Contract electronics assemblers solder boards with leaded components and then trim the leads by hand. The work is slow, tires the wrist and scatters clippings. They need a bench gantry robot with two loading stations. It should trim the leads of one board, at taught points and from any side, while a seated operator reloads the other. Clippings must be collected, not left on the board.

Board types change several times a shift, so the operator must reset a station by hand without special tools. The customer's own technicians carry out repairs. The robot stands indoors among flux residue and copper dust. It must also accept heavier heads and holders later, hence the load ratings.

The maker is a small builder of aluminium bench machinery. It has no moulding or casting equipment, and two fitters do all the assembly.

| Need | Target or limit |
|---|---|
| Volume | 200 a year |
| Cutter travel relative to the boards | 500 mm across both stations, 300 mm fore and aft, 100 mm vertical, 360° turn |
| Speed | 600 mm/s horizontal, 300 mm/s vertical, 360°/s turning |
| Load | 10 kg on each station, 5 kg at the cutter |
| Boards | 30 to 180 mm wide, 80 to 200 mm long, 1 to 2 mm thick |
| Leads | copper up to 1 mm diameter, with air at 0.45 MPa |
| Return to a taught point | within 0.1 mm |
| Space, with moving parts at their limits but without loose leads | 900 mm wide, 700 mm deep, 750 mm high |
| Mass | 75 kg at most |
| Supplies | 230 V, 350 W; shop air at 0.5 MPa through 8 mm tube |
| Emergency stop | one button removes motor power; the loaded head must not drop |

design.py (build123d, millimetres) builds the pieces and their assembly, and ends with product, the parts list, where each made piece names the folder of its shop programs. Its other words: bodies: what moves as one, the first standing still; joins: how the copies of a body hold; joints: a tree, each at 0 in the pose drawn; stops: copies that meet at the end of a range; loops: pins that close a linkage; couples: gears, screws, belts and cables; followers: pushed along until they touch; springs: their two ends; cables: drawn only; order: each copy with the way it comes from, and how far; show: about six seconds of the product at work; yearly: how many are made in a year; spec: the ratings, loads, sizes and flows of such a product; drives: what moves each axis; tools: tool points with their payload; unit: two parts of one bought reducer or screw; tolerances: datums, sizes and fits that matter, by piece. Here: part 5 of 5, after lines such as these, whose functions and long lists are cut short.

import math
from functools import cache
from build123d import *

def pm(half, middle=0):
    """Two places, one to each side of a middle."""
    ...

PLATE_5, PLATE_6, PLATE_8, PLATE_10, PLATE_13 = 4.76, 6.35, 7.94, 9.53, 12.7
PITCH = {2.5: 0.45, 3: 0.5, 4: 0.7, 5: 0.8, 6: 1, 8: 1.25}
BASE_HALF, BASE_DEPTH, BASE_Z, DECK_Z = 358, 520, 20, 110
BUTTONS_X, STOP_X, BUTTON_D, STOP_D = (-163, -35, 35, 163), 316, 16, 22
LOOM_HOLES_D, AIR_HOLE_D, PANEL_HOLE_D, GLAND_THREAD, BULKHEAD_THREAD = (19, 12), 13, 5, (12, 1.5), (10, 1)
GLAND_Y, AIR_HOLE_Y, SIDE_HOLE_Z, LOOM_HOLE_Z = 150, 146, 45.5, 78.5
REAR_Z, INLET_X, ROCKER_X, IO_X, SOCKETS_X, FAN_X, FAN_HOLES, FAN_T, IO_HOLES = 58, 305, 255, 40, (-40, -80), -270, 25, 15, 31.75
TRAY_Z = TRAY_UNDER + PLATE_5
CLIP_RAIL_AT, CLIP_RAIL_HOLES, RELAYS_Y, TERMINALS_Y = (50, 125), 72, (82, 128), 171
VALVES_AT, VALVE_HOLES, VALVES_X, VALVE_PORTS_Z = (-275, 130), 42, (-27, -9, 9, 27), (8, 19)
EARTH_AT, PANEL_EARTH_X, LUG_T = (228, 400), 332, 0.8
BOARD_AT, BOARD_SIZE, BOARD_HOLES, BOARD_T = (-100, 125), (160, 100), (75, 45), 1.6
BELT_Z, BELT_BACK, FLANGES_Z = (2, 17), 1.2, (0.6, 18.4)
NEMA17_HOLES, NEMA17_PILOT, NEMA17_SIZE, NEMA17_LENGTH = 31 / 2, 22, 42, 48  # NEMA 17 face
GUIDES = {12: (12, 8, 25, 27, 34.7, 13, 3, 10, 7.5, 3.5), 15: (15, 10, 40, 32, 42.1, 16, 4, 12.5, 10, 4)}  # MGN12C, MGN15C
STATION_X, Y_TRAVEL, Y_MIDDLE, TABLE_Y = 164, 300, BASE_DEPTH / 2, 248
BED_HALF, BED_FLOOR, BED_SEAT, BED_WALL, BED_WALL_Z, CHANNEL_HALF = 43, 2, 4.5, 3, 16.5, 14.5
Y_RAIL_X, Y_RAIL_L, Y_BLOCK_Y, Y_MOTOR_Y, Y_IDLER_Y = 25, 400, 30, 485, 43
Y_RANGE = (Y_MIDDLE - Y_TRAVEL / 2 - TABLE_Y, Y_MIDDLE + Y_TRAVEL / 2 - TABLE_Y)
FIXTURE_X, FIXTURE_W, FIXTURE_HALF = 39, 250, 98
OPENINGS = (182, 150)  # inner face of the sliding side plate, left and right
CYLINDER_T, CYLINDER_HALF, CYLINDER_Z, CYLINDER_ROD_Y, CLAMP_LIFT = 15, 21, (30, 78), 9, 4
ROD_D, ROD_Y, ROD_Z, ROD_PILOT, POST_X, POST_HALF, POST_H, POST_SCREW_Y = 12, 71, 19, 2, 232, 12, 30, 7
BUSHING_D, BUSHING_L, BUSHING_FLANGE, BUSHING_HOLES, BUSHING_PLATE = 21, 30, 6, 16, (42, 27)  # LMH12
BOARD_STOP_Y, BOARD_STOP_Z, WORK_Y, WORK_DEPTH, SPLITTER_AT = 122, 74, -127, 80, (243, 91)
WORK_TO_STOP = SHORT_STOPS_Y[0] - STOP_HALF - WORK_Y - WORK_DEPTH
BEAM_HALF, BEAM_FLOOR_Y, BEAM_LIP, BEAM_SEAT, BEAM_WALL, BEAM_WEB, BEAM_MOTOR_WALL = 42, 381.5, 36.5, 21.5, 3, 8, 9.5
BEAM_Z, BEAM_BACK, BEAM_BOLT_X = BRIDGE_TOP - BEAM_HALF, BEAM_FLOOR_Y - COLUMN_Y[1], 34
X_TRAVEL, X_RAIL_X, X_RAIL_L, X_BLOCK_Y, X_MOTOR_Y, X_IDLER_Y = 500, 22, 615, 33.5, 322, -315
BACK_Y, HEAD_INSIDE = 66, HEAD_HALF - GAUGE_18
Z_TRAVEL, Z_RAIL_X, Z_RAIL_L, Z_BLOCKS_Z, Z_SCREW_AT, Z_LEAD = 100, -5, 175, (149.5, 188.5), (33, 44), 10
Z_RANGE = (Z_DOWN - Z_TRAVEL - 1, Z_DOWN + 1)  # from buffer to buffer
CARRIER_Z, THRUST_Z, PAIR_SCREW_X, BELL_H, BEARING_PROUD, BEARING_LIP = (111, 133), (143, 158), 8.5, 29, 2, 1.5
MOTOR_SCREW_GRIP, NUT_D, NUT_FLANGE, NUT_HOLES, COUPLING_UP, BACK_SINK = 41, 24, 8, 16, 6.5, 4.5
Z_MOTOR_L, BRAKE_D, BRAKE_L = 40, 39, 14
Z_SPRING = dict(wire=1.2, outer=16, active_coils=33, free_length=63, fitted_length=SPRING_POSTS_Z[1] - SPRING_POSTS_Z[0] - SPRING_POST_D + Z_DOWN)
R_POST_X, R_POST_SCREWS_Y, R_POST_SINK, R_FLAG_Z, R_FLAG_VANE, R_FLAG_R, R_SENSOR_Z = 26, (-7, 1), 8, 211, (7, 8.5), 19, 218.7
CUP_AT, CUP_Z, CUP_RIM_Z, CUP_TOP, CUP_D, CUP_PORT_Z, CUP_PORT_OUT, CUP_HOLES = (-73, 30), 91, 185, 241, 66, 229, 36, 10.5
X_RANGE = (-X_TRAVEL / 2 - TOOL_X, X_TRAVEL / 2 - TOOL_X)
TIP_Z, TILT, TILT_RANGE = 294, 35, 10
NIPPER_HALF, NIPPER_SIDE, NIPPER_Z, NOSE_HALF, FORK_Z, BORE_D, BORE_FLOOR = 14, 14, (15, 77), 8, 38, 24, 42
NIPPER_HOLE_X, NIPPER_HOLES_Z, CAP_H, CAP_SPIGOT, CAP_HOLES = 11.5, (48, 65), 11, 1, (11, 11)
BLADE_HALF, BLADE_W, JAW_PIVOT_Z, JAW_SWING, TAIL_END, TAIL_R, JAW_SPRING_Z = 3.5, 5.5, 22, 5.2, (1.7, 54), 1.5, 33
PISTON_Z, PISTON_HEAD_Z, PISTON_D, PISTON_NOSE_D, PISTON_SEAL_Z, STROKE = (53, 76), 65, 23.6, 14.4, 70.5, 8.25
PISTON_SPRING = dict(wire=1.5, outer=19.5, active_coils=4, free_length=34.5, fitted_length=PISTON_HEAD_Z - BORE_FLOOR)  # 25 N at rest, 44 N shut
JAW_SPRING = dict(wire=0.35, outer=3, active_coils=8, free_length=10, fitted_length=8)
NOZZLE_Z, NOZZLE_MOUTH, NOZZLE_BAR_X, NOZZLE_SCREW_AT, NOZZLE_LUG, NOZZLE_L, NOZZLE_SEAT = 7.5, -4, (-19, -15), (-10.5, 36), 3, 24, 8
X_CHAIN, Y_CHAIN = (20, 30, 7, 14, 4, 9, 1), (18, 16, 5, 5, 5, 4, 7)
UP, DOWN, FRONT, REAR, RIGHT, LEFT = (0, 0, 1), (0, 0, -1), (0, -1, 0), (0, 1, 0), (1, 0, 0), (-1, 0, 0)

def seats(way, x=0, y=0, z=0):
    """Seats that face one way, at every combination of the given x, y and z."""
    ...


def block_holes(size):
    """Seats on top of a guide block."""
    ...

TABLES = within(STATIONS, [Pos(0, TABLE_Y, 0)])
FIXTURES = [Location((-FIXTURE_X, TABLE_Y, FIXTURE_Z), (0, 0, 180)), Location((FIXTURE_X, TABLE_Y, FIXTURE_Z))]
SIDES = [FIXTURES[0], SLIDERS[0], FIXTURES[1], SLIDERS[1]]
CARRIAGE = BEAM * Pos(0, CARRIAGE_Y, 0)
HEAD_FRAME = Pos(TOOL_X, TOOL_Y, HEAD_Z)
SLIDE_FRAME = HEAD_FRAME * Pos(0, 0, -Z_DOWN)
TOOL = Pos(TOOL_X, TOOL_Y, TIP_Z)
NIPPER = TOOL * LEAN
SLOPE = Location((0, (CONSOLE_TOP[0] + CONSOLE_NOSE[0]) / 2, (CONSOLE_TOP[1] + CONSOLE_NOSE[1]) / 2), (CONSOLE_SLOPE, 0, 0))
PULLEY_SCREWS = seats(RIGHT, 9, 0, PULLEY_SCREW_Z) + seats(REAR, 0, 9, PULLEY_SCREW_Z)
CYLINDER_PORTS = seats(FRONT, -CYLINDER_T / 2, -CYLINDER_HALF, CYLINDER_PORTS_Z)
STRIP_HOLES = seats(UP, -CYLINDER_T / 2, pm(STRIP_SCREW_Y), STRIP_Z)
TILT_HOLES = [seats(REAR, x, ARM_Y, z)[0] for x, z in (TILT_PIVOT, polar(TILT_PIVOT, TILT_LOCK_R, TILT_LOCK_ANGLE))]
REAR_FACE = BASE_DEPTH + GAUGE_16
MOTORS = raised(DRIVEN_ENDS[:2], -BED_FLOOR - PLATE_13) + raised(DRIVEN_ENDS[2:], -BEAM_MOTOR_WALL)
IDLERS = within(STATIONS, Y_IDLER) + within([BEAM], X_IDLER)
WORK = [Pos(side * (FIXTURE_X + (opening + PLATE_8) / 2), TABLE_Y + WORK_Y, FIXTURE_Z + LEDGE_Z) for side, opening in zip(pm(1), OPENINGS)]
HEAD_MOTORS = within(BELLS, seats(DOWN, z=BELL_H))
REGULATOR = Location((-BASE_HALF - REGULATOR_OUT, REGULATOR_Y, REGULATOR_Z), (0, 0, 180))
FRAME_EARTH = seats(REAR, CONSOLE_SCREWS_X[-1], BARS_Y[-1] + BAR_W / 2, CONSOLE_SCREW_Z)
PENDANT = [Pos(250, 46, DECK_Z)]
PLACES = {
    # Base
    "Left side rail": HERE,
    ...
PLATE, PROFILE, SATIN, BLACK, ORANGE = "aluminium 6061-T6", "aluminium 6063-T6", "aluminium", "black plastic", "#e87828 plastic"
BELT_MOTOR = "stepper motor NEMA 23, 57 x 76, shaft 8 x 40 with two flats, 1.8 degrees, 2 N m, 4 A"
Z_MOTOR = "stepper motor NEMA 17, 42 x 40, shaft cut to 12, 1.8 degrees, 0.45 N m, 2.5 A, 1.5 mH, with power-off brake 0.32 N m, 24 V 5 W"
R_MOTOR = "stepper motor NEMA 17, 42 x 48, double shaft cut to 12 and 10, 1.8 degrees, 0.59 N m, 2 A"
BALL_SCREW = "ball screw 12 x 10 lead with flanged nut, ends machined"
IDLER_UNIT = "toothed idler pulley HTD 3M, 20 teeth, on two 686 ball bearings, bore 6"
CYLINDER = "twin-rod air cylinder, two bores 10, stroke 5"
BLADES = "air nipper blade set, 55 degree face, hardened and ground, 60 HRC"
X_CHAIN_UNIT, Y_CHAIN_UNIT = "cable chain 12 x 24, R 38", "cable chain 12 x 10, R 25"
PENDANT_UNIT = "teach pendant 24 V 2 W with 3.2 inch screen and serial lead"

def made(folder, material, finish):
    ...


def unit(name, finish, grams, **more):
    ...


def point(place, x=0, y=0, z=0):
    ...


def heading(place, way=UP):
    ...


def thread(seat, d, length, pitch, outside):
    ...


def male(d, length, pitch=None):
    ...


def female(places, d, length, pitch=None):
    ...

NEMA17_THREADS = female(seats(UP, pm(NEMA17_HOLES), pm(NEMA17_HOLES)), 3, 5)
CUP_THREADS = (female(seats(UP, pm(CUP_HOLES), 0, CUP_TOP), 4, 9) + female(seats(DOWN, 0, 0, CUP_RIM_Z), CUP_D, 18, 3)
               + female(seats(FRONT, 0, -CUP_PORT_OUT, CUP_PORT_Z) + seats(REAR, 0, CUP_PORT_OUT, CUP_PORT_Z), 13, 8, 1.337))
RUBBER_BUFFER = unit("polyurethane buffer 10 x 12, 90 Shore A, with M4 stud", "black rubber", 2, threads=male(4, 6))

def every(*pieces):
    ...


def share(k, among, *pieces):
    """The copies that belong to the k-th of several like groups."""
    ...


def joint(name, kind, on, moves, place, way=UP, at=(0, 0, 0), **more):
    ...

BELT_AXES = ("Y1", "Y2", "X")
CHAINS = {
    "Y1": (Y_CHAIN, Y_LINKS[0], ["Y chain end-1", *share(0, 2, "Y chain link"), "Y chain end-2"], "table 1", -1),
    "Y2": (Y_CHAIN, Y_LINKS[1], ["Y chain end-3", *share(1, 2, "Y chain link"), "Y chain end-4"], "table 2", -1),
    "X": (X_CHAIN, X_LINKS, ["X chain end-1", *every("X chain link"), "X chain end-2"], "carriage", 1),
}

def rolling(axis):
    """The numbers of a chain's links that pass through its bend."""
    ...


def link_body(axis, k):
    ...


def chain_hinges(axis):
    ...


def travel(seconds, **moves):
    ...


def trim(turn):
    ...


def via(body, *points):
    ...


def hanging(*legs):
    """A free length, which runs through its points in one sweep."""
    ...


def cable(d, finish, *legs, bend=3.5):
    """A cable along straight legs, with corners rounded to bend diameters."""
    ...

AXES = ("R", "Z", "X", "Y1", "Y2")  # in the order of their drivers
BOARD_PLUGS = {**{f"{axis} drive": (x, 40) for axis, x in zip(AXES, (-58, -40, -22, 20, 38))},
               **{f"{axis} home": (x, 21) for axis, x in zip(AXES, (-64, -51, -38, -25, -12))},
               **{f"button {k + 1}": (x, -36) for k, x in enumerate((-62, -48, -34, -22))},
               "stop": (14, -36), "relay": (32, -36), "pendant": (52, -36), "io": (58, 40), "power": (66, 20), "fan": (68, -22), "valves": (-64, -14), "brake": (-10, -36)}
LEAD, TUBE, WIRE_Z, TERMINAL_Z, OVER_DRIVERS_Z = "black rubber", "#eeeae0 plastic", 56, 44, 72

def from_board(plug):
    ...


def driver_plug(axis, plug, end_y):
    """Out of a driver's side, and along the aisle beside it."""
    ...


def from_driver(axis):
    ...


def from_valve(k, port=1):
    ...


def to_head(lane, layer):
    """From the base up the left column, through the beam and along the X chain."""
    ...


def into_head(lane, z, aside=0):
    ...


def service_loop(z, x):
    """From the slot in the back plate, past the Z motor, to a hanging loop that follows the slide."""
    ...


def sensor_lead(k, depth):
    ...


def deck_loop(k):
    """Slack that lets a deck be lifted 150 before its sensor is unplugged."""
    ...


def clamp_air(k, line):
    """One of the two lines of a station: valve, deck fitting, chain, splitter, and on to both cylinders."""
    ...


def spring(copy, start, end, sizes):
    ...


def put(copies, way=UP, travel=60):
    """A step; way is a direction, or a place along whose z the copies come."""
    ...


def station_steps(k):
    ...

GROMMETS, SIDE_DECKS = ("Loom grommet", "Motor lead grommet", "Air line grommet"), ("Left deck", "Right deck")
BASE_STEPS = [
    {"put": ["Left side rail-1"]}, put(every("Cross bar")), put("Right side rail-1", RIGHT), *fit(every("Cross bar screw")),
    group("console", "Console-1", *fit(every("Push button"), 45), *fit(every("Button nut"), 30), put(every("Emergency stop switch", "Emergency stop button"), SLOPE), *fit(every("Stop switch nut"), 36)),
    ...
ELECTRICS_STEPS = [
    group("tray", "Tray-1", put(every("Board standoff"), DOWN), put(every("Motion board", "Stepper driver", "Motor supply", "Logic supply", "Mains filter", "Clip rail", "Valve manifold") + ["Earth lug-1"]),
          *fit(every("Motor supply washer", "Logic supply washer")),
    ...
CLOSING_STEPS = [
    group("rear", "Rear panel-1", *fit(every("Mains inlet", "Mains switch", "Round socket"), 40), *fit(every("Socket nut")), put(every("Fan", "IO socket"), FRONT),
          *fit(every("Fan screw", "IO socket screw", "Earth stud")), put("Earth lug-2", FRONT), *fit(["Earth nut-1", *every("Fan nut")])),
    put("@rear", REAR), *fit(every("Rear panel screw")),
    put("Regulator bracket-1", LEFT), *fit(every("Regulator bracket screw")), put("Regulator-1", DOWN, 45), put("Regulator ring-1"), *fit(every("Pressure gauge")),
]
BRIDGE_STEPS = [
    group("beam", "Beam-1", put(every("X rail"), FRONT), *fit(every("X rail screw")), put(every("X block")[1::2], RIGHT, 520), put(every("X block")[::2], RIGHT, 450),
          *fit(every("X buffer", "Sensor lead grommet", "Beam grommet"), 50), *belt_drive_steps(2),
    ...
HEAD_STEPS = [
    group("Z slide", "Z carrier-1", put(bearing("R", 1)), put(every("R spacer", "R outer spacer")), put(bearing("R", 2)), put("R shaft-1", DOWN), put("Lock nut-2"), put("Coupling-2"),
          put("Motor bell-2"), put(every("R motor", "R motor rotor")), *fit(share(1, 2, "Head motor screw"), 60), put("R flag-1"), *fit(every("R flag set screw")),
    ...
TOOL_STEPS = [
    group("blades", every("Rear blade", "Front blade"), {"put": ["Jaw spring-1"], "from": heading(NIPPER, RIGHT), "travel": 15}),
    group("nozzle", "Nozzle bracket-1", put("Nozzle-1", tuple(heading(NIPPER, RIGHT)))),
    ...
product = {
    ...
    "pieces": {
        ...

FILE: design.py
        "Earth nut": {"bought": "ISO4032 M4"},
        "Valve manifold": unit("manifold with four 5/2 solenoid valves 24 V 2.5 W, six outlets", "aluminium", 620),
        "Manifold screw": {"bought": "ISO7380 M4x8"},
        "Pendant gland": unit("cable gland M12x1.5, long thread", BLACK, 4, material="PA6", threads=male(GLAND_THREAD[0], 15, GLAND_THREAD[1])),
        "Loom grommet": unit("sleeve grommet 19 x 17", "black rubber", 1.2, material="rubber EPDM"),
        "Motor lead grommet": unit("sleeve grommet 12 x 10", "black rubber", 0.6, material="rubber EPDM"),
        "Air line grommet": unit("sleeve grommet 13 x 9", "black rubber", 1.4, material="rubber EPDM"),
        "Deck fitting": unit("push-in bulkhead union 4 mm, M10x1", "chrome", 9, threads=male(10, 20, 1)),
        "Regulator bracket": made("regulator_bracket", "mild steel S235", "zinc steel"),
        "Regulator bracket screw": {"bought": "ISO7380 M4x10"},
        "Regulator": unit("air regulator 0.05 to 0.85 MPa with 8 mm fittings", BLACK, 160, threads=[thread(Pos(0, 0, 8), 20, 10, 1, True), *female(seats(RIGHT, 15, 0, -18), 10, 7, 1)]),
        "Regulator ring": unit("panel ring M20x1", "#c83030 plastic", 3, threads=female(seats(DOWN), 20, 6, 1)),
        "Pressure gauge": unit("pressure gauge 36 mm, 1 MPa", BLACK, 50, threads=male(10, 6, 1)),
        "Pendant back": unit(PENDANT_UNIT, ORANGE, 70),
        "Pendant case": unit(PENDANT_UNIT, "#22242c plastic", 170),
        "Pendant keys": unit(PENDANT_UNIT, "#a8c0dc plastic", 15),
        "Pendant screen": unit(PENDANT_UNIT, "#484c5c plastic", 5),
        "Pendant plug": unit(PENDANT_UNIT, ORANGE, 20),
        # Belt drives: Y1, Y2, X
        "Belt motor": unit(BELT_MOTOR, "black paint", 800),
        "Belt motor rotor": unit(BELT_MOTOR, "steel", 300),
        "Belt motor screw": {"bought": "ISO4762 M4x12"},
        "Pulley": unit("timing pulley HTD 3M, 20 teeth, bore 8", "aluminium", 15, threads=female(PULLEY_SCREWS, 4, 5)),
        "Pulley set screw": {"bought": "ISO4026 M4x5"},
        "Pulley steady": made("pulley_steady", PLATE, SATIN),
        "Steady screw": {"bought": "ISO4762 M4x16"},
        "Steady bearing inner": {"bought": "BEARING 688"},
        "Steady bearing outer": {"bought": "BEARING 688"},
        "Y belt": unit("timing belt HTD 3M, 15 wide, 945 long, steel cord", "black rubber", 38, material="TPU"),
        "X belt": unit("timing belt HTD 3M, 15 wide, 1335 long, steel cord", "black rubber", 54, material="TPU"),
        "Tension block": made("tension_block", PLATE, SATIN),
        "Tension washer": {"bought": "ISO7089 M4"},
        "Tension screw": {"bought": "ISO4762 M4x16"},
        "Jack pin": {"bought": "ISO2338 4x16"},
        "Jack screw": {"bought": "ISO4026 M4x10"},
        "Idler pin": {"bought": "ISO2338 6x26"},
        "Idler": unit(IDLER_UNIT, "aluminium", 12),
        "Idler hub": unit(IDLER_UNIT, "steel", 4),
        "Belt clamp": made("belt_clamp", PLATE, SATIN),
        "Belt comb": made("belt_comb", PLATE, SATIN),
        "Comb set screw": {"bought": "ISO4026 M4x8"},
        "Home flag": made("home_flag", "stainless steel 304", "stainless steel"),
        "Flag screw": {"bought": "ISO7380 M3x6"},
        "Home sensor": unit("slotted optical home switch PM-L25, 24 V 15 mA", BLACK, 5),
        "Sensor screw": {"bought": "ISO4762 M3x10"},
        # Y modules
        "Y bed": made("y_bed", PROFILE, SATIN),
        "Bed screw": {"bought": "ISO4762 M3x10"},
        "Bed dowel": {"bought": "ISO2338 4x16"},
        "Y rail": unit("profile rail MGN12 x 400", "steel", 260),
        "Y rail screw": {"bought": "ISO4762 M3x8"},
        "Y block": unit("guide block MGN12C", "steel", 34, threads=female(block_holes(12), 3, GUIDES[12][9])),
        "Y buffer": RUBBER_BUFFER,
        "End stop": made("end_stop", PLATE, SATIN),
        "End stop screw": {"bought": "ISO4762 M4x16"},
        "Saddle": made("saddle", PLATE, SATIN),
        "Saddle screw": {"bought": "ISO7380 M3x6"},
        "Y clamp screw": {"bought": "ISO10642 M3x8"},
        "Y cover": made("y_cover", PROFILE, SATIN),
        "Y end plate": made("y_end_plate", "stainless steel 304", "stainless steel"),
        "End plate screw": {"bought": "ISO7380 M3x8", "finish": "zinc steel"},
        "Table plate": made("table_plate", PLATE, SATIN),
        "Table screw": {"bought": "ISO10642 M4x16"},
        # Fixtures
        "Fixture base": made("fixture_base", PLATE, SATIN),
        "Fixture screw": {"bought": "ISO10642 M5x14"},
        "Fixed side plate": made("fixed_side_plate", PLATE, SATIN),
        "Side plate screw": {"bought": "ISO10642 M3x16"},
        "Guide rod": unit("hardened shaft 12 h6 x 234, one end tapped M5", "chrome", 205, material="hardened shaft steel", threads=female(seats(DOWN), 5, 12)),
        "Rod screw": {"bought": "ISO7380 M5x16", "finish": "zinc steel"},
        "Rod post": made("rod_post", PLATE, SATIN),
        "Post screw": {"bought": "ISO10642 M3x16"},
        "Post set screw": {"bought": "ISO4026 M4x5"},
        "Sliding side plate": made("sliding_side_plate", PLATE, SATIN),
        "Ball bushing": unit("flanged linear ball bushing LMH12UU", "chrome", 70),
        "Bushing screw": {"bought": "ISO7380 M4x12"},
        "Lock block": made("lock_block", PLATE, SATIN),
        "Lock block screw": {"bought": "ISO4762 M4x20"},
        "Thumb screw": unit("knurled thumb screw M4x10", "stainless steel", 5, threads=male(4, 10)),
        "Board stop": made("board_stop", PLATE, SATIN),
        "Board stop screw": {"bought": "ISO7380 M3x12"},
        "Short board stop": made("board_stop", PLATE, SATIN),
        "Short stop screw": {"bought": "ISO7380 M3x12"},
        "Clamp cylinder": unit(CYLINDER, "aluminium", 85, threads=female(CYLINDER_PORTS, 5, 4.5)),
        "Clamp cylinder rods": unit(CYLINDER, "blackened steel", 35, threads=female(STRIP_HOLES, 3, 6)),
        "Cylinder screw": {"bought": "ISO4762 M3x20"},
        "Speed elbow": unit("push-in throttle elbow M5, 4 mm", BLACK, 7, threads=male(5, 3.5)),
        "Clamp strip": made("clamp_strip", PROFILE, SATIN),
        "Strip screw": {"bought": "ISO10642 M3x8", "finish": "zinc steel"},
        "Air splitter": unit("double push-in branch 4 mm on an M4 stud", BLACK, 12, threads=male(4, 7)),
        "Left workpiece": unit("customer's soldered panel 180 x 80", "#1c6448 plastic", 70, material="FR4", prop=True),
        "Right workpiece": unit("customer's soldered panel 148 x 80", "#1c6448 plastic", 45, material="FR4", prop=True),
        "Y chain bracket": made("y_chain_bracket", "mild steel S235", "zinc steel"),
        "Y bracket screw": {"bought": "ISO7380 M3x8"},
        "Y chain link": unit(Y_CHAIN_UNIT, BLACK, 2, material="PA6"),
        "Y chain end": unit(Y_CHAIN_UNIT, BLACK, 2, material="PA6"),
        "Y chain screw": {"bought": "ISO7380 M3x6"},
        # Bridge
        "Left column": made("left_column", PROFILE, SATIN),
        "Right column": made("right_column", PROFILE, SATIN),
        "Column screw": {"bought": "ISO4762 M6x25"},
        "Column dowel": {"bought": "ISO2338 5x30"},
        "Column strip": made("column_strip", "aluminium 5052-H32", SATIN),
        "Column strip screw": {"bought": "ISO7380 M3x6"},
        "Column cap": made("column_cap", "stainless steel 304", "stainless steel"),
        "Column cap screw": {"bought": "ISO7380 M3x6"},
        "Beam": made("beam", PROFILE, SATIN),
        "Beam screw": {"bought": "ISO4762 M5x25"},
        "Sensor lead grommet": unit("sleeve grommet 7 x 5", "black rubber", 0.2, material="rubber EPDM"),
        "Beam grommet": unit("oval grommet 27 x 13", "black rubber", 0.5, material="rubber EPDM"),
        "X rail": unit("profile rail MGN15 x 615", "steel", 650),
        "X rail screw": {"bought": "ISO4762 M3x12"},
        "X block": unit("guide block MGN15C", "steel", 59, threads=female(block_holes(15), 3, GUIDES[15][9])),
        "X buffer": unit("polyurethane buffer 15 x 15 with M4 stud", "black rubber", 5, threads=male(4, 6)),
        "X carriage": made("x_carriage", PLATE, SATIN),
        "Carriage screw": {"bought": "ISO4762 M3x8"},
        "Belt post": made("belt_post", PLATE, SATIN),
        "X clamp screw": {"bought": "ISO4762 M3x25"},
        "Front strip": made("front_strip", PROFILE, SATIN),
        "Front strip screw": {"bought": "ISO7380 M3x8", "finish": "zinc steel"},
        "Cable plate": made("cable_plate", "stainless steel 304", "stainless steel"),
        "Cable plate screw": {"bought": "ISO7380 M3x6"},
        "X chain link": unit(X_CHAIN_UNIT, BLACK, 3, material="PA6"),
        "X chain end": unit(X_CHAIN_UNIT, BLACK, 3, material="PA6"),
        "X chain screw": {"bought": "ISO7380 M3x6"},
        "X chain bracket": made("x_chain_bracket", "mild steel S235", "zinc steel"),
        "X bracket screw": {"bought": "ISO7380 M4x10"},
        # Head
        "Back plate": made("back_plate", PLATE, SATIN),
        "Head grommet": unit("oval grommet 19 x 11", "black rubber", 0.8, material="rubber EPDM"),
        "Head dowel": {"bought": "ISO2338 4x16"},
        "Head screw": {"bought": "ISO4762 M4x20"},
        "Z rail": unit("profile rail MGN12 x 175", "steel", 114),
        "Z rail screw": {"bought": "ISO4762 M3x10"},
        "Z block": unit("guide block MGN12C", "steel", 34, threads=female(block_holes(12), 3, GUIDES[12][9])),
        "Z buffer": RUBBER_BUFFER,
        "Head floor": made("head_floor", PLATE, SATIN),
        "Guide bush": unit("oil-filled sintered bronze bush with two-hole flange, bore 3/8 inch", "brass", 8, material="sintered bronze"),
        "Bush screw": {"bought": "ISO7380 M3x8"},
        "Floor screw": {"bought": "ISO4762 M3x12"},
        "Thrust block": made("thrust_block", PLATE, SATIN),
        "Thrust block screw": {"bought": "ISO4762 M4x12"},
        "Ball screw": unit(BALL_SCREW, "steel", 125, threads=[thread(Pos(0, 0, THRUST_Z[1] + COUPLING_UP - 0.1), 8, 6, 1, True)]),
        "Ball nut": unit(BALL_SCREW, "steel", 110),
        "Ball nut screw": {"bought": "ISO4762 M4x12"},
        "Z bearing inner": {"bought": "BEARING 608"},
        "Z bearing outer": {"bought": "BEARING 608"},
        "Z spacer": made("z_spacer", "stainless steel 303", "stainless steel"),
        "Z outer spacer": made("z_outer_spacer", PLATE, SATIN),
        "Lock nut": {"bought": "ISO4035 M8x1"},
        "Coupling": unit("disc coupling 19 x 20 with clamp hubs, bores 5 and 6", "aluminium", 13),
        "Motor bell": made("motor_bell", PLATE, SATIN),
        "Z motor": unit(Z_MOTOR, "black paint", 320, threads=NEMA17_THREADS),
        "Z motor rotor": unit(Z_MOTOR, "steel", 85),
        "R motor": unit(R_MOTOR, "black paint", 290, threads=NEMA17_THREADS),
        "R motor rotor": unit(R_MOTOR, "steel", 100),
        "Head motor screw": {"bought": "ISO4762 M3x45"},
        "Z slide": made("z_slide", PLATE, SATIN),
        "Slide screw": {"bought": "ISO4762 M3x8"},
        "Z carrier": made("z_carrier", PLATE, SATIN),
        "Carrier screw": {"bought": "ISO4762 M4x16"},
        "Z flag": made("z_flag", "stainless steel 304", "stainless steel"),
        "Z flag screw": {"bought": "ISO7380 M3x6"},
        "Lower spring post": unit("grooved anchor post M4 x 22", "steel", 4, threads=male(4, 7)),
        "Upper spring post": unit("grooved anchor post M4 x 43", "steel", 10, threads=male(4, 7)),
        "Z spring": made("z_spring", "spring steel", "steel"),
        "R shaft": made("r_shaft", "alloy steel 42CrMo4", "chrome"),
        "R bearing inner": {"bought": "BEARING 608"},
        "R bearing outer": {"bought": "BEARING 608"},
        "R spacer": made("r_spacer", "stainless steel 303", "stainless steel"),
        "R outer spacer": made("r_outer_spacer", PLATE, SATIN),
        "R flag": made("r_flag", PLATE, SATIN),
        "R flag set screw": {"bought": "ISO4026 M4x5"},
        "R sensor post": made("r_sensor_post", PLATE, SATIN),
        "Sensor post screw": {"bought": "ISO4762 M3x20"},
        "Head cover": made("head_cover", "steel DC01", "#eceef4 paint"),
        "Head lid": made("head_lid", "steel DC01", "#eceef4 paint"),
        "Head cover screw": {"bought": "ISO7380 M3x6"},
        "Cup bracket": made("cup_bracket", "mild steel S235", "zinc steel"),
        "Cup bracket screw": {"bought": "ISO7380 M3x10"},
        "Cup lid": unit("suction trap head, 1/4 inch ports, M4 inserts", "white plastic", 110, material="PP", threads=CUP_THREADS),
        "Cup screw": {"bought": "ISO4762 M4x10", "finish": "zinc steel"},
        "Cup screen": unit("mesh basket 24 x 36", "stainless steel", 12),
        "Cup seal": {"bought": "ORING 61x2"},
        "Offcut cup": unit("clear ribbed bowl 66 x 110", "clear", 75, material="SAN", threads=[thread(Pos(0, 0, CUP_RIM_Z + 16), CUP_D, 16, 3, True)]),
        "Hose fitting": unit("push-in fitting 1/4 inch, 10 mm", "#2848a8 plastic", 14, threads=male(13, 7, 1.337)),
        "Ejector": unit("in-line air ejector with silencer, 1/4 inch, draws 60 l/min at 0.5 MPa", BLACK, 22, threads=male(13, 7, 1.337)),
        # Tool
        "Shaft clamp": made("shaft_clamp", PLATE, SATIN),
        "Pinch screw": {"bought": "ISO4762 M4x14", "finish": "zinc steel"},
        "Key pin": {"bought": "ISO2338 3x16"},
        "Nipper holder": made("nipper_holder", PLATE, SATIN),
        "Tilt screw": {"bought": "ISO4762 M4x12", "finish": "zinc steel"},
        "Nipper body": made("nipper_body", PLATE, "#b4500f paint"),
        "Nipper screw": {"bought": "ISO4762 M2.5x10"},
        "Piston": made("piston", "alloy steel 42CrMo4", "blackened steel"),
        "Piston seal": {"bought": "ORING 21x1.5"},
        "Piston band": unit("split PTFE guide band 2.5 x 1.55 for bore 24", "brown plastic", 0.6, material="PTFE", flexible=True),
        "Piston spring": made("piston_spring", "spring steel", "steel"),
        "Nipper cap": made("nipper_cap", PLATE, "black paint"),
        "Cap seal": {"bought": "ORING 24x1"},
        "Nipper cap screw": {"bought": "ISO4762 M2.5x16"},
        "Nipper fitting": unit("push-in fitting M5, 4 mm", "chrome", 4, threads=male(5, 4)),
        "Rear blade": unit(BLADES, "steel", 10, material="tool steel O1"),
        "Front blade": unit(BLADES, "steel", 10, material="tool steel O1"),
        "Jaw spring": made("jaw_spring", "spring steel", "steel"),
        "Pivot screw": unit("shoulder screw 4 x 16, M3, hardened and ground", "blackened steel", 3, threads=[thread(Pos(0, 0, -2 * NOSE_HALF), 3, 5, None, True)]),
        "Pivot nut": {"bought": "ISO10511 M3"},
        "Nozzle bracket": made("nozzle_bracket", PLATE, SATIN),
        "Nozzle screw": {"bought": "ISO4762 M3x8", "finish": "zinc steel"},
        "Nozzle": made("nozzle", "stainless steel 303", "stainless steel"),
    },
    "bodies": {
        "base": ["Left side rail-1"],
        **{f"table {k + 1}": [
            *share(k, 2, "Saddle", "Y block", "Saddle screw", "Y clamp screw", "Table plate", "Table screw", "Fixture base", "Fixture screw", "Fixed side plate", "Side plate screw",
                   "Guide rod", "Rod screw", "Rod post", "Post screw", "Post set screw", "Air splitter", "Y chain bracket", "Y bracket screw", "Short board stop", "Short stop screw"),
            *share(k, 3, "Belt clamp", "Belt comb", "Comb set screw", "Home flag", "Flag screw"), *share(2 * k, 4, "Clamp cylinder", "Cylinder screw", "Speed elbow", "Board stop", "Board stop screw"),
            *CHAINS[BELT_AXES[k]][2][-Y_CHAIN[6]:], f"Y chain screw-{2 * k + 2}"] for k in (0, 1)},
        "carriage": [
            *every("X carriage", "X block", "Carriage screw", "Belt post", "X clamp screw", "X chain bracket", "X bracket screw", "Back plate", "Head dowel", "Head screw", "Z rail",
                   "Z rail screw", "Z buffer", "Head grommet", "Head floor", "Guide bush", "Bush screw", "Floor screw", "Thrust block", "Thrust block screw", "Z bearing outer", "Z outer spacer", "Z motor",
                   "Upper spring post", "Z spring", "Head cover", "Head lid", "Head cover screw", "Cup bracket", "Cup bracket screw", "Cup lid", "Cup screw", "Cup screen",
                   "Cup seal", "Offcut cup", "Hose fitting", "Ejector"),
            *share(2, 3, "Belt clamp", "Belt comb", "Comb set screw", "Home flag", "Flag screw"), *share(0, 2, "Motor bell", "Head motor screw"), *share(3, 5, "Home sensor", "Sensor screw"),
            "X chain end-2", "X chain screw-2"],
        "Z slide": [
            *every("Z slide", "Z block", "Slide screw", "Z carrier", "Carrier screw", "Ball nut", "Ball nut screw", "Z flag", "Z flag screw", "Lower spring post", "R bearing outer",
                   "R outer spacer", "R motor", "R sensor post", "Sensor post screw"), *share(1, 2, "Motor bell", "Head motor screw"), *share(4, 5, "Home sensor", "Sensor screw")],
        "R spindle": [*every("R shaft", "R bearing inner", "R spacer", "R motor rotor", "R flag", "R flag set screw", "Shaft clamp", "Pinch screw", "Key pin"), "Lock nut-2", "Coupling-2"],
        "nipper": every("Nipper body", "Nipper holder", "Tilt screw", "Nipper screw", "Piston spring", "Nipper cap", "Cap seal", "Nipper cap screw", "Nipper fitting", "Pivot screw",
                        "Pivot nut", "Nozzle bracket", "Nozzle screw", "Nozzle"),
        "piston": every("Piston", "Piston seal", "Piston band"),
        "rear blade": every("Rear blade", "Jaw spring"),
        "front blade": every("Front blade"),
        "Z screw": [*every("Ball screw", "Z bearing inner", "Z spacer", "Z motor rotor"), "Lock nut-1", "Coupling-1"],
        **{f"{axis} rotor": share(k, 3, "Belt motor rotor", "Pulley", "Pulley set screw", "Steady bearing inner") for k, axis in enumerate(BELT_AXES)},
        **{f"{axis} idler": share(k, 3, "Idler") for k, axis in enumerate(BELT_AXES)},
        **{f"slider {k + 1}": [*share(k, 2, "Sliding side plate", "Ball bushing", "Bushing screw", "Lock block", "Lock block screw"),
                               *share(2 * k + 1, 4, "Clamp cylinder", "Cylinder screw", "Speed elbow", "Board stop", "Board stop screw")] for k in (0, 1)},
        **{f"thumb screw {n}": [f"Thumb screw-{n}"] for n in (1, 2)},
        **{f"strip {k + 1}": share(k, 4, "Clamp strip", "Clamp cylinder rods", "Strip screw") for k in range(4)},
        "workpiece 1": every("Left workpiece"),
        "workpiece 2": every("Right workpiece"),
        **{link_body(axis, k): [CHAINS[axis][2][k]] for axis in CHAINS for k in rolling(axis)},
    },
    "joins": [
        *[[copy, "Bottom panel-1", "press"] for copy in every("Tray standoff")],
        *[[copy, "Left side rail-1", "press"] for copy in every(*GROMMETS)],
        *[[copy, "Tray-1", "press"] for copy in every("Board standoff")],
        *[[copy, "Rear panel-1", "snap"] for copy in every("Mains inlet", "Mains switch")],
        *[[copy, "Clip rail-1", "snap"] for copy in every("Stop relay", "Terminal block")],
        *[[copy, rail, "press"] for k, rail in enumerate(every("Left side rail", "Right side rail")) for copy in share(k, 2, "Column dowel")],
        *[[copy, "X carriage-1", "press"] for copy in every("Head dowel")],
        *[[f"Idler pin-{n}", f"Tension block-{n}", "press"] for n in (1, 2, 3)],
        *[[f"{piece}-{n}", f"{host}-{n}", "press"] for n in (1, 2, 3)
          for piece, host in (("Idler hub", "Idler pin"), ("Steady bearing outer", "Pulley steady"), ("Steady bearing inner", "Belt motor rotor"))],
        *[[pin, floor, "press"] for pin, floor in zip(every("Jack pin"), every(*SIDE_DECKS, "Beam"))],
        *[[pin, deck, "press"] for k, deck in enumerate(every(*SIDE_DECKS)) for pin in share(k, 2, "Bed dowel")],
        *[[pin, every("Cross bar")[::2][k % 2], "press"] for k, pin in enumerate(every("Deck dowel"))],
        *[[copy, "Thrust block-1", "press"] for copy in every("Z bearing outer")],
        *[[copy, "Z carrier-1", "press"] for copy in every("R bearing outer")],
        ["Key pin-1", "Shaft clamp-1", "press"],
        ["Coupling-1", "Ball screw-1", "clamp"], ["Coupling-1", "Z motor rotor-1", "clamp"],
        ["Coupling-2", "R shaft-1", "clamp"], ["Coupling-2", "R motor rotor-1", "clamp"], ["Shaft clamp-1", "R shaft-1", "clamp"],
        ["Head lid-1", "Head cover-1", "weld"], ["Cup screen-1", "Cup lid-1", "press"], ["Nozzle-1", "Nozzle bracket-1", "press"],
        *[[names[k - 1], names[k], "linked"] for axis, (_, _, names, _, _) in CHAINS.items() for k in range(1, len(names)) if link_body(axis, k - 1) == link_body(axis, k)],
        ["Sensor lead grommet-1", "Beam-1", "press"], ["Beam grommet-1", "Beam-1", "press"], ["Head grommet-1", "Back plate-1", "press"],
        ["Pendant back-1", "Right deck-1", "rests"],
    ],
    # The ranges of X, Y1, Y2 and R are the controller's; the buffers of Y1 and Y2 stand 2 beyond each end, those of X 3.
    "joints": [
        joint("X", "slide", "base", "carriage", CARRIAGE, FRONT, (0, 0, BEAM_SEAT + 7), range=X_RANGE),
        *[joint(f"Y{k + 1}", "slide", "base", f"table {k + 1}", TABLES[k], REAR, (0, 0, BED_SEAT + 6), range=Y_RANGE) for k in (0, 1)],
        joint("Z", "slide", "carriage", "Z slide", SLIDE_FRAME, UP, (Z_RAIL_X, BACK_Y - 6, sum(Z_BLOCKS_Z) / 2), range=Z_RANGE),
        joint("R", "hinge", "Z slide", "R spindle", SLIDE_FRAME, UP, (0, 0, sum(CARRIER_Z) / 2), range=[-180, 180]),
        joint("tilt", "hinge", "R spindle", "nipper", TOOL * TILT_HOLES[0], range=[0, TILT_RANGE], holds_by=["Tilt screw-2", "Shaft clamp-1"]),
        joint("nipper", "slide", "nipper", "piston", NIPPER, DOWN, (0, 0, PISTON_SEAL_Z), range=[0, STROKE]),
        joint("rear blade", "hinge", "nipper", "rear blade", NIPPER, LEFT, (0, 0, JAW_PIVOT_Z), range=[-0.2, JAW_SWING]),
        joint("front blade", "hinge", "nipper", "front blade", NIPPER, RIGHT, (0, 0, JAW_PIVOT_Z), range=[-0.2, JAW_SWING]),
        joint("Z motor", "hinge", "carriage", "Z screw", HEAD_FRAME, UP, (*Z_SCREW_AT, sum(THRUST_Z) / 2)),
        *[joint(f"{axis} motor", "hinge", "base", f"{axis} rotor", MOTORS[k]) for k, axis in enumerate(BELT_AXES)],
        *[joint(f"{axis} idler", "hinge", "base", f"{axis} idler", IDLERS[k], UP, (0, 0, sum(BELT_Z) / 2)) for k, axis in enumerate(BELT_AXES)],
        *[joint(f"width {k + 1}", "slide", f"table {k + 1}", f"slider {k + 1}", FIXTURES[k], RIGHT, (opening, 0, ROD_Z),
                range=[BUSHING_L - BUSHING_FLANGE - opening, POST_X - 2 * PLATE_8 - BUSHING_FLANGE - opening],
                after={f"lock {k + 1}": 180, f"load {k + 1}": WORK_DEPTH + 10}, holds_by=[f"Thumb screw-{k + 1}", f"Guide rod-{3 * k + 1}"]) for k, opening in enumerate(OPENINGS)],
        *[joint(f"lock {k + 1}", "screw", f"slider {k + 1}", f"thumb screw {k + 1}", PLACES["Thumb screw"][k], UP, (0, 0, -6), pitch=PITCH[4], range=[0, 11 * 360], comes_out=True) for k in (0, 1)],
        *[joint(f"clamp {k + 1}", "slide", f"{('table', 'slider')[k % 2]} {k // 2 + 1}", f"strip {k + 1}", SIDES[k], UP, (-CYLINDER_T / 2, 0, CYLINDER_Z[1]), range=[0, CLAMP_LIFT]) for k in range(4)],
        *[joint(f"load {k + 1}", "slide", f"table {k + 1}", f"workpiece {k + 1}", WORK[k], FRONT, range=[-WORK_TO_STOP, WORK_DEPTH + 10], comes_out=True,
                after={f"clamp {2 * k + n}": CLAMP_LIFT for n in (1, 2)}) for k in (0, 1)],
        *[hinge for axis in CHAINS for hinge in chain_hinges(axis)],
    ],
    "stops": [{"joint": f"load {k + 1}", "at": -WORK_TO_STOP, "between": [board, f"Short board stop-{k + 1}"]} for k, board in enumerate(every("Left workpiece", "Right workpiece"))],
    "loops": [{"between": [link_body(axis, rolling(axis)[-1]), tow], "at": point(links[rolling(axis).stop]), "axis": heading(links[0], REAR)} for axis, (_, links, _, tow, _) in CHAINS.items()],
    "couples": [
        *[{"follows": f"{axis} motor", "drive": axis, "between": [f"Belt clamp-{k + 1}", f"Pulley-{k + 1}"], "belt": every("Y belt", "X belt")[k]} for k, axis in enumerate(BELT_AXES)],
        *[{"follows": f"{axis} idler", "drive": f"{axis} motor", "between": [f"Idler-{k + 1}", f"Pulley-{k + 1}"], "belt": every("Y belt", "X belt")[k]} for k, axis in enumerate(BELT_AXES)],
        {"follows": "Z motor", "drive": "Z", "ratio": -360 / Z_LEAD, "between": ["Ball screw-1", "Ball nut-1"], "unit": True},
    ],
    "followers": [{"joint": "rear blade", "between": ["Rear blade-1", "Piston-1"], "toward": -1}, {"joint": "front blade", "between": ["Front blade-1", "Piston-1"], "toward": -1}],
    "springs": [spring("Z spring-1", "Z slide", "carriage", Z_SPRING), spring("Piston spring-1", "nipper", "piston", PISTON_SPRING), spring("Jaw spring-1", "rear blade", "front blade", JAW_SPRING)],
    "drives": [
        *[{"joint": axis, "by": [f"Belt motor-{k + 1}", f"Belt motor rotor-{k + 1}"], "rated": 100, "peak": 190, "speed": 600} for k, axis in enumerate(BELT_AXES)],
        {"joint": "Z", "by": ["Z motor-1", "Z motor rotor-1"], "rated": 100, "peak": 200, "speed": 300, "brake": True},
        {"joint": "R", "by": ["R motor-1", "R motor rotor-1"], "rated": 0.35, "peak": 0.55, "speed": 360},
        {"joint": "nipper", "by": ["Nipper body-1", "Piston-1"], "rated": 190, "peak": 226, "speed": 130},
        *[{"joint": f"clamp {n}", "by": [f"Clamp cylinder-{n}", f"Clamp cylinder rods-{n}"], "rated": 39, "peak": 50, "speed": 50} for n in (1, 2, 3, 4)],
    ],
    # The 5 kg are the rated load of the Z axis, and are put at the jaws
    "tools": [{"on": "Nipper body-1", "at": point(TOOL), "payload_kg": 5},
              *[{"on": f"Fixture base-{k + 1}", "at": point(FIXTURES[k], STATION_X - FIXTURE_X), "payload_kg": 10} for k in (0, 1)]],
    # 230 V, 3 A: fused inlet, switch, filter, logic supply, and through two poles of each stop relay, in series, the motor supply. The earth wires have their own screws on tray, rear panel and frame.
    # 36 V, 9.7 A: motor supply, terminal block, five drivers (4 A rms, 5.6 A peak). The X, Y1 and Y2 motors take 4 A rms, Z 2.5 and R 2, each through a four-core lead.
    # 24 V, 2.2 A, of which 1.2 are used: logic supply, motion board, and from its plugs five home sensors, four valves, both relay coils, the Z brake, fan and pendant. The board makes its own 5 V, 0.5 A.
    # Each driver has a step, direction and enable lead from the board, each button and sensor an input; the round sockets lie in parallel with the start buttons.
    # One contact of the stop button breaks the 24 V of coils, brake and valves: the drives are cut, Z is braked and the nipper vented. The other tells the board, which disables the drivers.
    # The relays hold themselves by their third poles, and come back only with the reset button, once the board has found both mirror contacts shut.
    "cables": [
        cable(5, LEAD, via("base", (INLET_X, 492.5, REAR_Z), (INLET_X, 470, REAR_Z), (ROCKER_X + 3, 470, REAR_Z), (ROCKER_X + 3, 504.4, REAR_Z))),
        cable(5, LEAD, via("base", (ROCKER_X - 3, 504.4, REAR_Z), (ROCKER_X - 3, 460, 48), (272, 430, 48), (272, 400, 48))),
        cable(5, LEAD, via("base", (288, 340, 48), (288, 299.5, 48))),
        cable(5, LEAD, via("base", (272, 340, 48), (272, 318, 48), (227, 318, 58), (227, 196, 58), (97, 196, 58), (97, RELAYS_Y[1], 58), (79, RELAYS_Y[1], 58))),
        cable(5, LEAD, via("base", (21, RELAYS_Y[1], 64), (2, RELAYS_Y[1], 64), (2, RELAYS_Y[0], 64), (21, RELAYS_Y[0], 64))),
        cable(3, "#78b030 plastic", via("base", (INLET_X, 492.5, 47), (INLET_X, 455, 40), (EARTH_AT[0], 430, 34), (EARTH_AT[0], EARTH_AT[1] + 4.5, TRAY_Z + 1.6))),
        cable(3, "#78b030 plastic", via("base", (INLET_X + 6, 492.5, 47), (INLET_X + 6, 476, 47), (PANEL_EARTH_X, 476, 47), (PANEL_EARTH_X, BASE_DEPTH - 1.6, REAR_Z - 4.5))),
        cable(3, "#78b030 plastic", via("base", (INLET_X - 6, 492.5, 47), (INLET_X - 6, 478, 47), (270, 466, 74), point(FRAME_EARTH[0], 0, 4.5, 1.6))),
        cable(5, LEAD, via("base", (79, RELAYS_Y[0], 48), (107.5, RELAYS_Y[0], 48))),
        cable(5, LEAD, via("base", (107.5, 162, 48), (74, 162, 48))),
        cable(4, LEAD, from_board("power"), via("base", (0, 200, 58), (220, 240, 58), (220, 326, 58), (252, 326, 56), (252, 299.5, 48))),
        *[cable(4, LEAD, from_board("relay"), via("base", (-10, y - 14, 52), (21, y - 14, 52))) for y in RELAYS_Y],
        *[cable(4, LEAD, via("base", (34 + 8 * k, TERMINALS_Y + 18, 52), (34 + 8 * k, 218, 52)), driver_plug(axis, "power", 266)[::-1]) for k, axis in enumerate(AXES)],
        *[cable(4, "grey plastic", from_board(f"{axis} drive"), via("base", (BOARD_AT[0] + BOARD_PLUGS[f"{axis} drive"][0], 205, WIRE_Z)), driver_plug(axis, "signal", 250)[::-1]) for axis in AXES],
        *[cable(5, LEAD, from_driver(axis), via("base", (x, 426, 38), (x, Y_MOTOR_Y - 28.2, 38))) for axis, x in zip(BELT_AXES, pm(STATION_X))],
        cable(5, LEAD, from_driver("X"), via("base", (-270, 414, 48), (-310, 395.5, 77), (-369, 395.5, 77), (-369, 395.5, 444.4), (-268, 398, 444.4), (-268, 402, 480), (28.2 - X_MOTOR_Y, 402, 480))),
        *[cable(3, LEAD, from_board(f"{axis} home"), deck_loop(k), sensor_lead(k, 36)) for k, axis in enumerate(BELT_AXES[:2])],
        cable(3, LEAD, from_board("X home"), via("base", (-250, 244, WIRE_Z), (-272, 275, OVER_DRIVERS_Z), (-272, 395.5, 81), (-364, 395.5, 81), (-364, 395.5, 511.6), (-270, 397, 511.6), (240, 404, BEAM_Z)), sensor_lead(2, 22.5)),
        cable(4, LEAD, from_driver("Z"), via("base", (-262, 410, 60), (-275, 376, 78)), to_head(0, 1), into_head(0, 652, 2), via("carriage", (-88.5, 300, 652), (-83, 290, 649))),
        cable(3, LEAD, from_board("brake"), via("base", (-190, 180, WIRE_Z), (-268, 244, WIRE_Z), (-281, 275, OVER_DRIVERS_Z), (-281, 380, 75)), to_head(1, 1.5), into_head(1, 656.5),
              via("carriage", (-90.5, 304, 656.5), point(HEAD_MOTORS[0], -BRAKE_D / 2, 0, -Z_MOTOR_L - 4))),

        cable(3, LEAD, from_board("Z home"), via("base", (-256, 244, WIRE_Z), (-277, 275, OVER_DRIVERS_Z), (-277, 380, 78)), to_head(1, 0), into_head(1, 652, -2),
              via("carriage", (-92.5, 299, 652), (-110, 302, 648))),
        cable(4, LEAD, from_driver("R"), via("base", (-266, 406, 66), (-278, 376, 82)), to_head(0, -1), into_head(0, 648), service_loop(222, 45),
              via("Z slide", point(SLIDE_FRAME, 45, -16, 205), point(SLIDE_FRAME, NEMA17_SIZE / 2, -16, 205))),
        cable(3, LEAD, from_board("R home"), via("base", (-262, 244, WIRE_Z), (-285, 275, OVER_DRIVERS_Z), (-279, 380, 81)), to_head(1, -1.5), into_head(1, 644), service_loop(218, 50),
              via("Z slide", point(SLIDE_FRAME, 50, -16, 238), point(SLIDE_FRAME, 23, -4, 238), point(SLIDE_FRAME, 23, 0, R_SENSOR_Z + 6.7))),
        *[cable(3, LEAD, from_board(f"button {k + 1}"), via("base", (-40, 50, WIRE_Z)) if x > 0 else [], via("base", (x, 36, 50), point(SLOPE, x, 0, -55), point(SLOPE, x, 0, -30))) for k, x in enumerate(BUTTONS_X)],
        cable(4, LEAD, from_board("stop"), via("base", (-40, 44, WIRE_Z), (STOP_X, 40, 50), point(SLOPE, STOP_X, 0, -58), point(SLOPE, STOP_X, 0, -37))),
        cable(4, LEAD, from_board("valves"), via("base", (-215, 100, 62), (VALVES_AT[0] + 35, 100, 62))),
        cable(3, LEAD, from_board("fan"), via("base", (-60, 240, 60), (-200, 270, 72), (-200, 405, 72), (-225, 425, 58), (FAN_X, 470, REAR_Z), (FAN_X, BASE_DEPTH - 14, REAR_Z))),
        cable(4, LEAD, from_board("io"), via("base", (-30, 240, 58), (-20, 275, 72), (-20, 402, 72), (0, 422, REAR_Z), (IO_X, 470, REAR_Z), (IO_X, BASE_DEPTH - 10, REAR_Z))),
        *[cable(3, LEAD, via("base", (IO_X - 12 - 6 * k, BASE_DEPTH - 10, REAR_Z), (IO_X - 12 - 6 * k, 490 - 5 * k, REAR_Z), (x, 490 - 5 * k, REAR_Z), (x, REAR_FACE - 12, REAR_Z))) for k, x in enumerate(SOCKETS_X)],
        cable(4.5, ORANGE, from_board("pendant"), via("base", (-20, 52, 72), (100, 52, 76), (328, 70, 76), (328, GLAND_Y, SIDE_HOLE_Z), (366, GLAND_Y, SIDE_HOLE_Z), (400, GLAND_Y, SIDE_HOLE_Z), (385, 70, 80),
                                                    (366, 5, 112), (368, -52, 88), (368, -62, 3), (330, -150, 3), (260, -150, 3), (253, -108, 112), point(PENDANT[0], 0, -124, 14)), bend=8),
        # Air at 5 bar: regulator, manifold, then nipper, ejector and the clamps of both stations
        cable(8, TUBE, via("base", point(REGULATOR, 0, 29, -18), (-383, 240, 76), (-386, 205, SIDE_HOLE_Z), (-386, AIR_HOLE_Y, SIDE_HOLE_Z), (VALVES_AT[0] - 37, AIR_HOLE_Y, SIDE_HOLE_Z))),
        # The nipper's tube hangs free from behind the cup: 430 long, where the bottom of the stroke and a half turn of R take 400
        cable(4, TUBE, from_valve(0), via("base", (-296, 275, OVER_DRIVERS_Z), (-266, 372, 78)), to_head(-1, 1),
              via("carriage", (-127, 371, 615), (-131, 350, 552), (-127, 300, 590)),
              hanging(via("carriage", (-127, 250, 590)), via("Z slide", (-120, 180, 582), (-71, 135, 536), (-27, 142, 483)), via("nipper", (-16, 210, 435), point(NIPPER, z=122))),
              via("nipper", point(NIPPER, z=NIPPER_Z[1] + CAP_H + 14.5))),
        cable(4, TUBE, from_valve(1), via("base", (-290, 275, OVER_DRIVERS_Z), (-272, 372, 82)), to_head(-1, -1), via("carriage", (-130, 374, 620), (-142, 400, 645), (-168, 400, 655), point(PLACES["Ejector"][0], z=50))),
        *[line for k in (0, 1) for n in (0, 1) for line in clamp_air(k, n)],
        # The suction hose, 10 x 7.5, is pushed over the nozzle's spigot; it is drawn to the spigot's end
        cable(10, "#f2f0ec plastic", via("carriage", point(PLACES["Hose fitting"][0], z=12), (-167, 150, 653), (-204, 100, 571)), via("Z slide", (-213, 100, 463), (-183, 150, 394)),
              via("nipper", point(PLACES["Nozzle"][0], z=62), point(PLACES["Nozzle"][0], z=NOZZLE_L)), bend=14),
    ],
    "order": [*BASE_STEPS, *ELECTRICS_STEPS, *BRIDGE_STEPS, put("Middle deck-1"), *station_steps(0), *station_steps(1), *CLOSING_STEPS, *HEAD_STEPS, *TOOL_STEPS],
    "show": [
        *travel(0.12, Y1=(0, -3), Y2=(0, -3)), {"move": {f"clamp {n}": CLAMP_LIFT for n in (1, 2, 3, 4)}, "seconds": 0.15},
        {"move": {f"load {n}": -WORK_TO_STOP for n in (1, 2)}, "seconds": 0.6}, {"move": {f"clamp {n}": 0 for n in (1, 2, 3, 4)}, "seconds": 0.15},
        *travel(0.12, Y1=(-3, 0)), *trim(-90), *travel(0.15, X=(0, -1), Y1=(0, 1)), *trim(0),
        *travel(0.1, X=(-1, 6), Y1=(1, -3), Y2=(-3, 1)), *trim(-90), *travel(0.15, X=(6, 5)), *trim(-180),
        *travel(0.1, X=(5, 0), Y1=(-3, 0), Y2=(1, 0)), {"move": {"R": 0}, "seconds": 0.5},
    ],
    "tolerances": {"together": [[deck, other] for deck in SIDE_DECKS for other in ("Cross bar", "Y bed")]},
    "spec": {
        "grams": 65000,
        "volts": 230, "watts": 350,
        # The cup is sucked empty: its 0.5 bar lie below the air outside
        "flows": [{"of": "air", "bar": 0.5, "in": point(PLACES["Hose fitting"][0], z=10), "out": point(PLACES["Ejector"][0], z=48), "bore": 3.5}],
    },
}
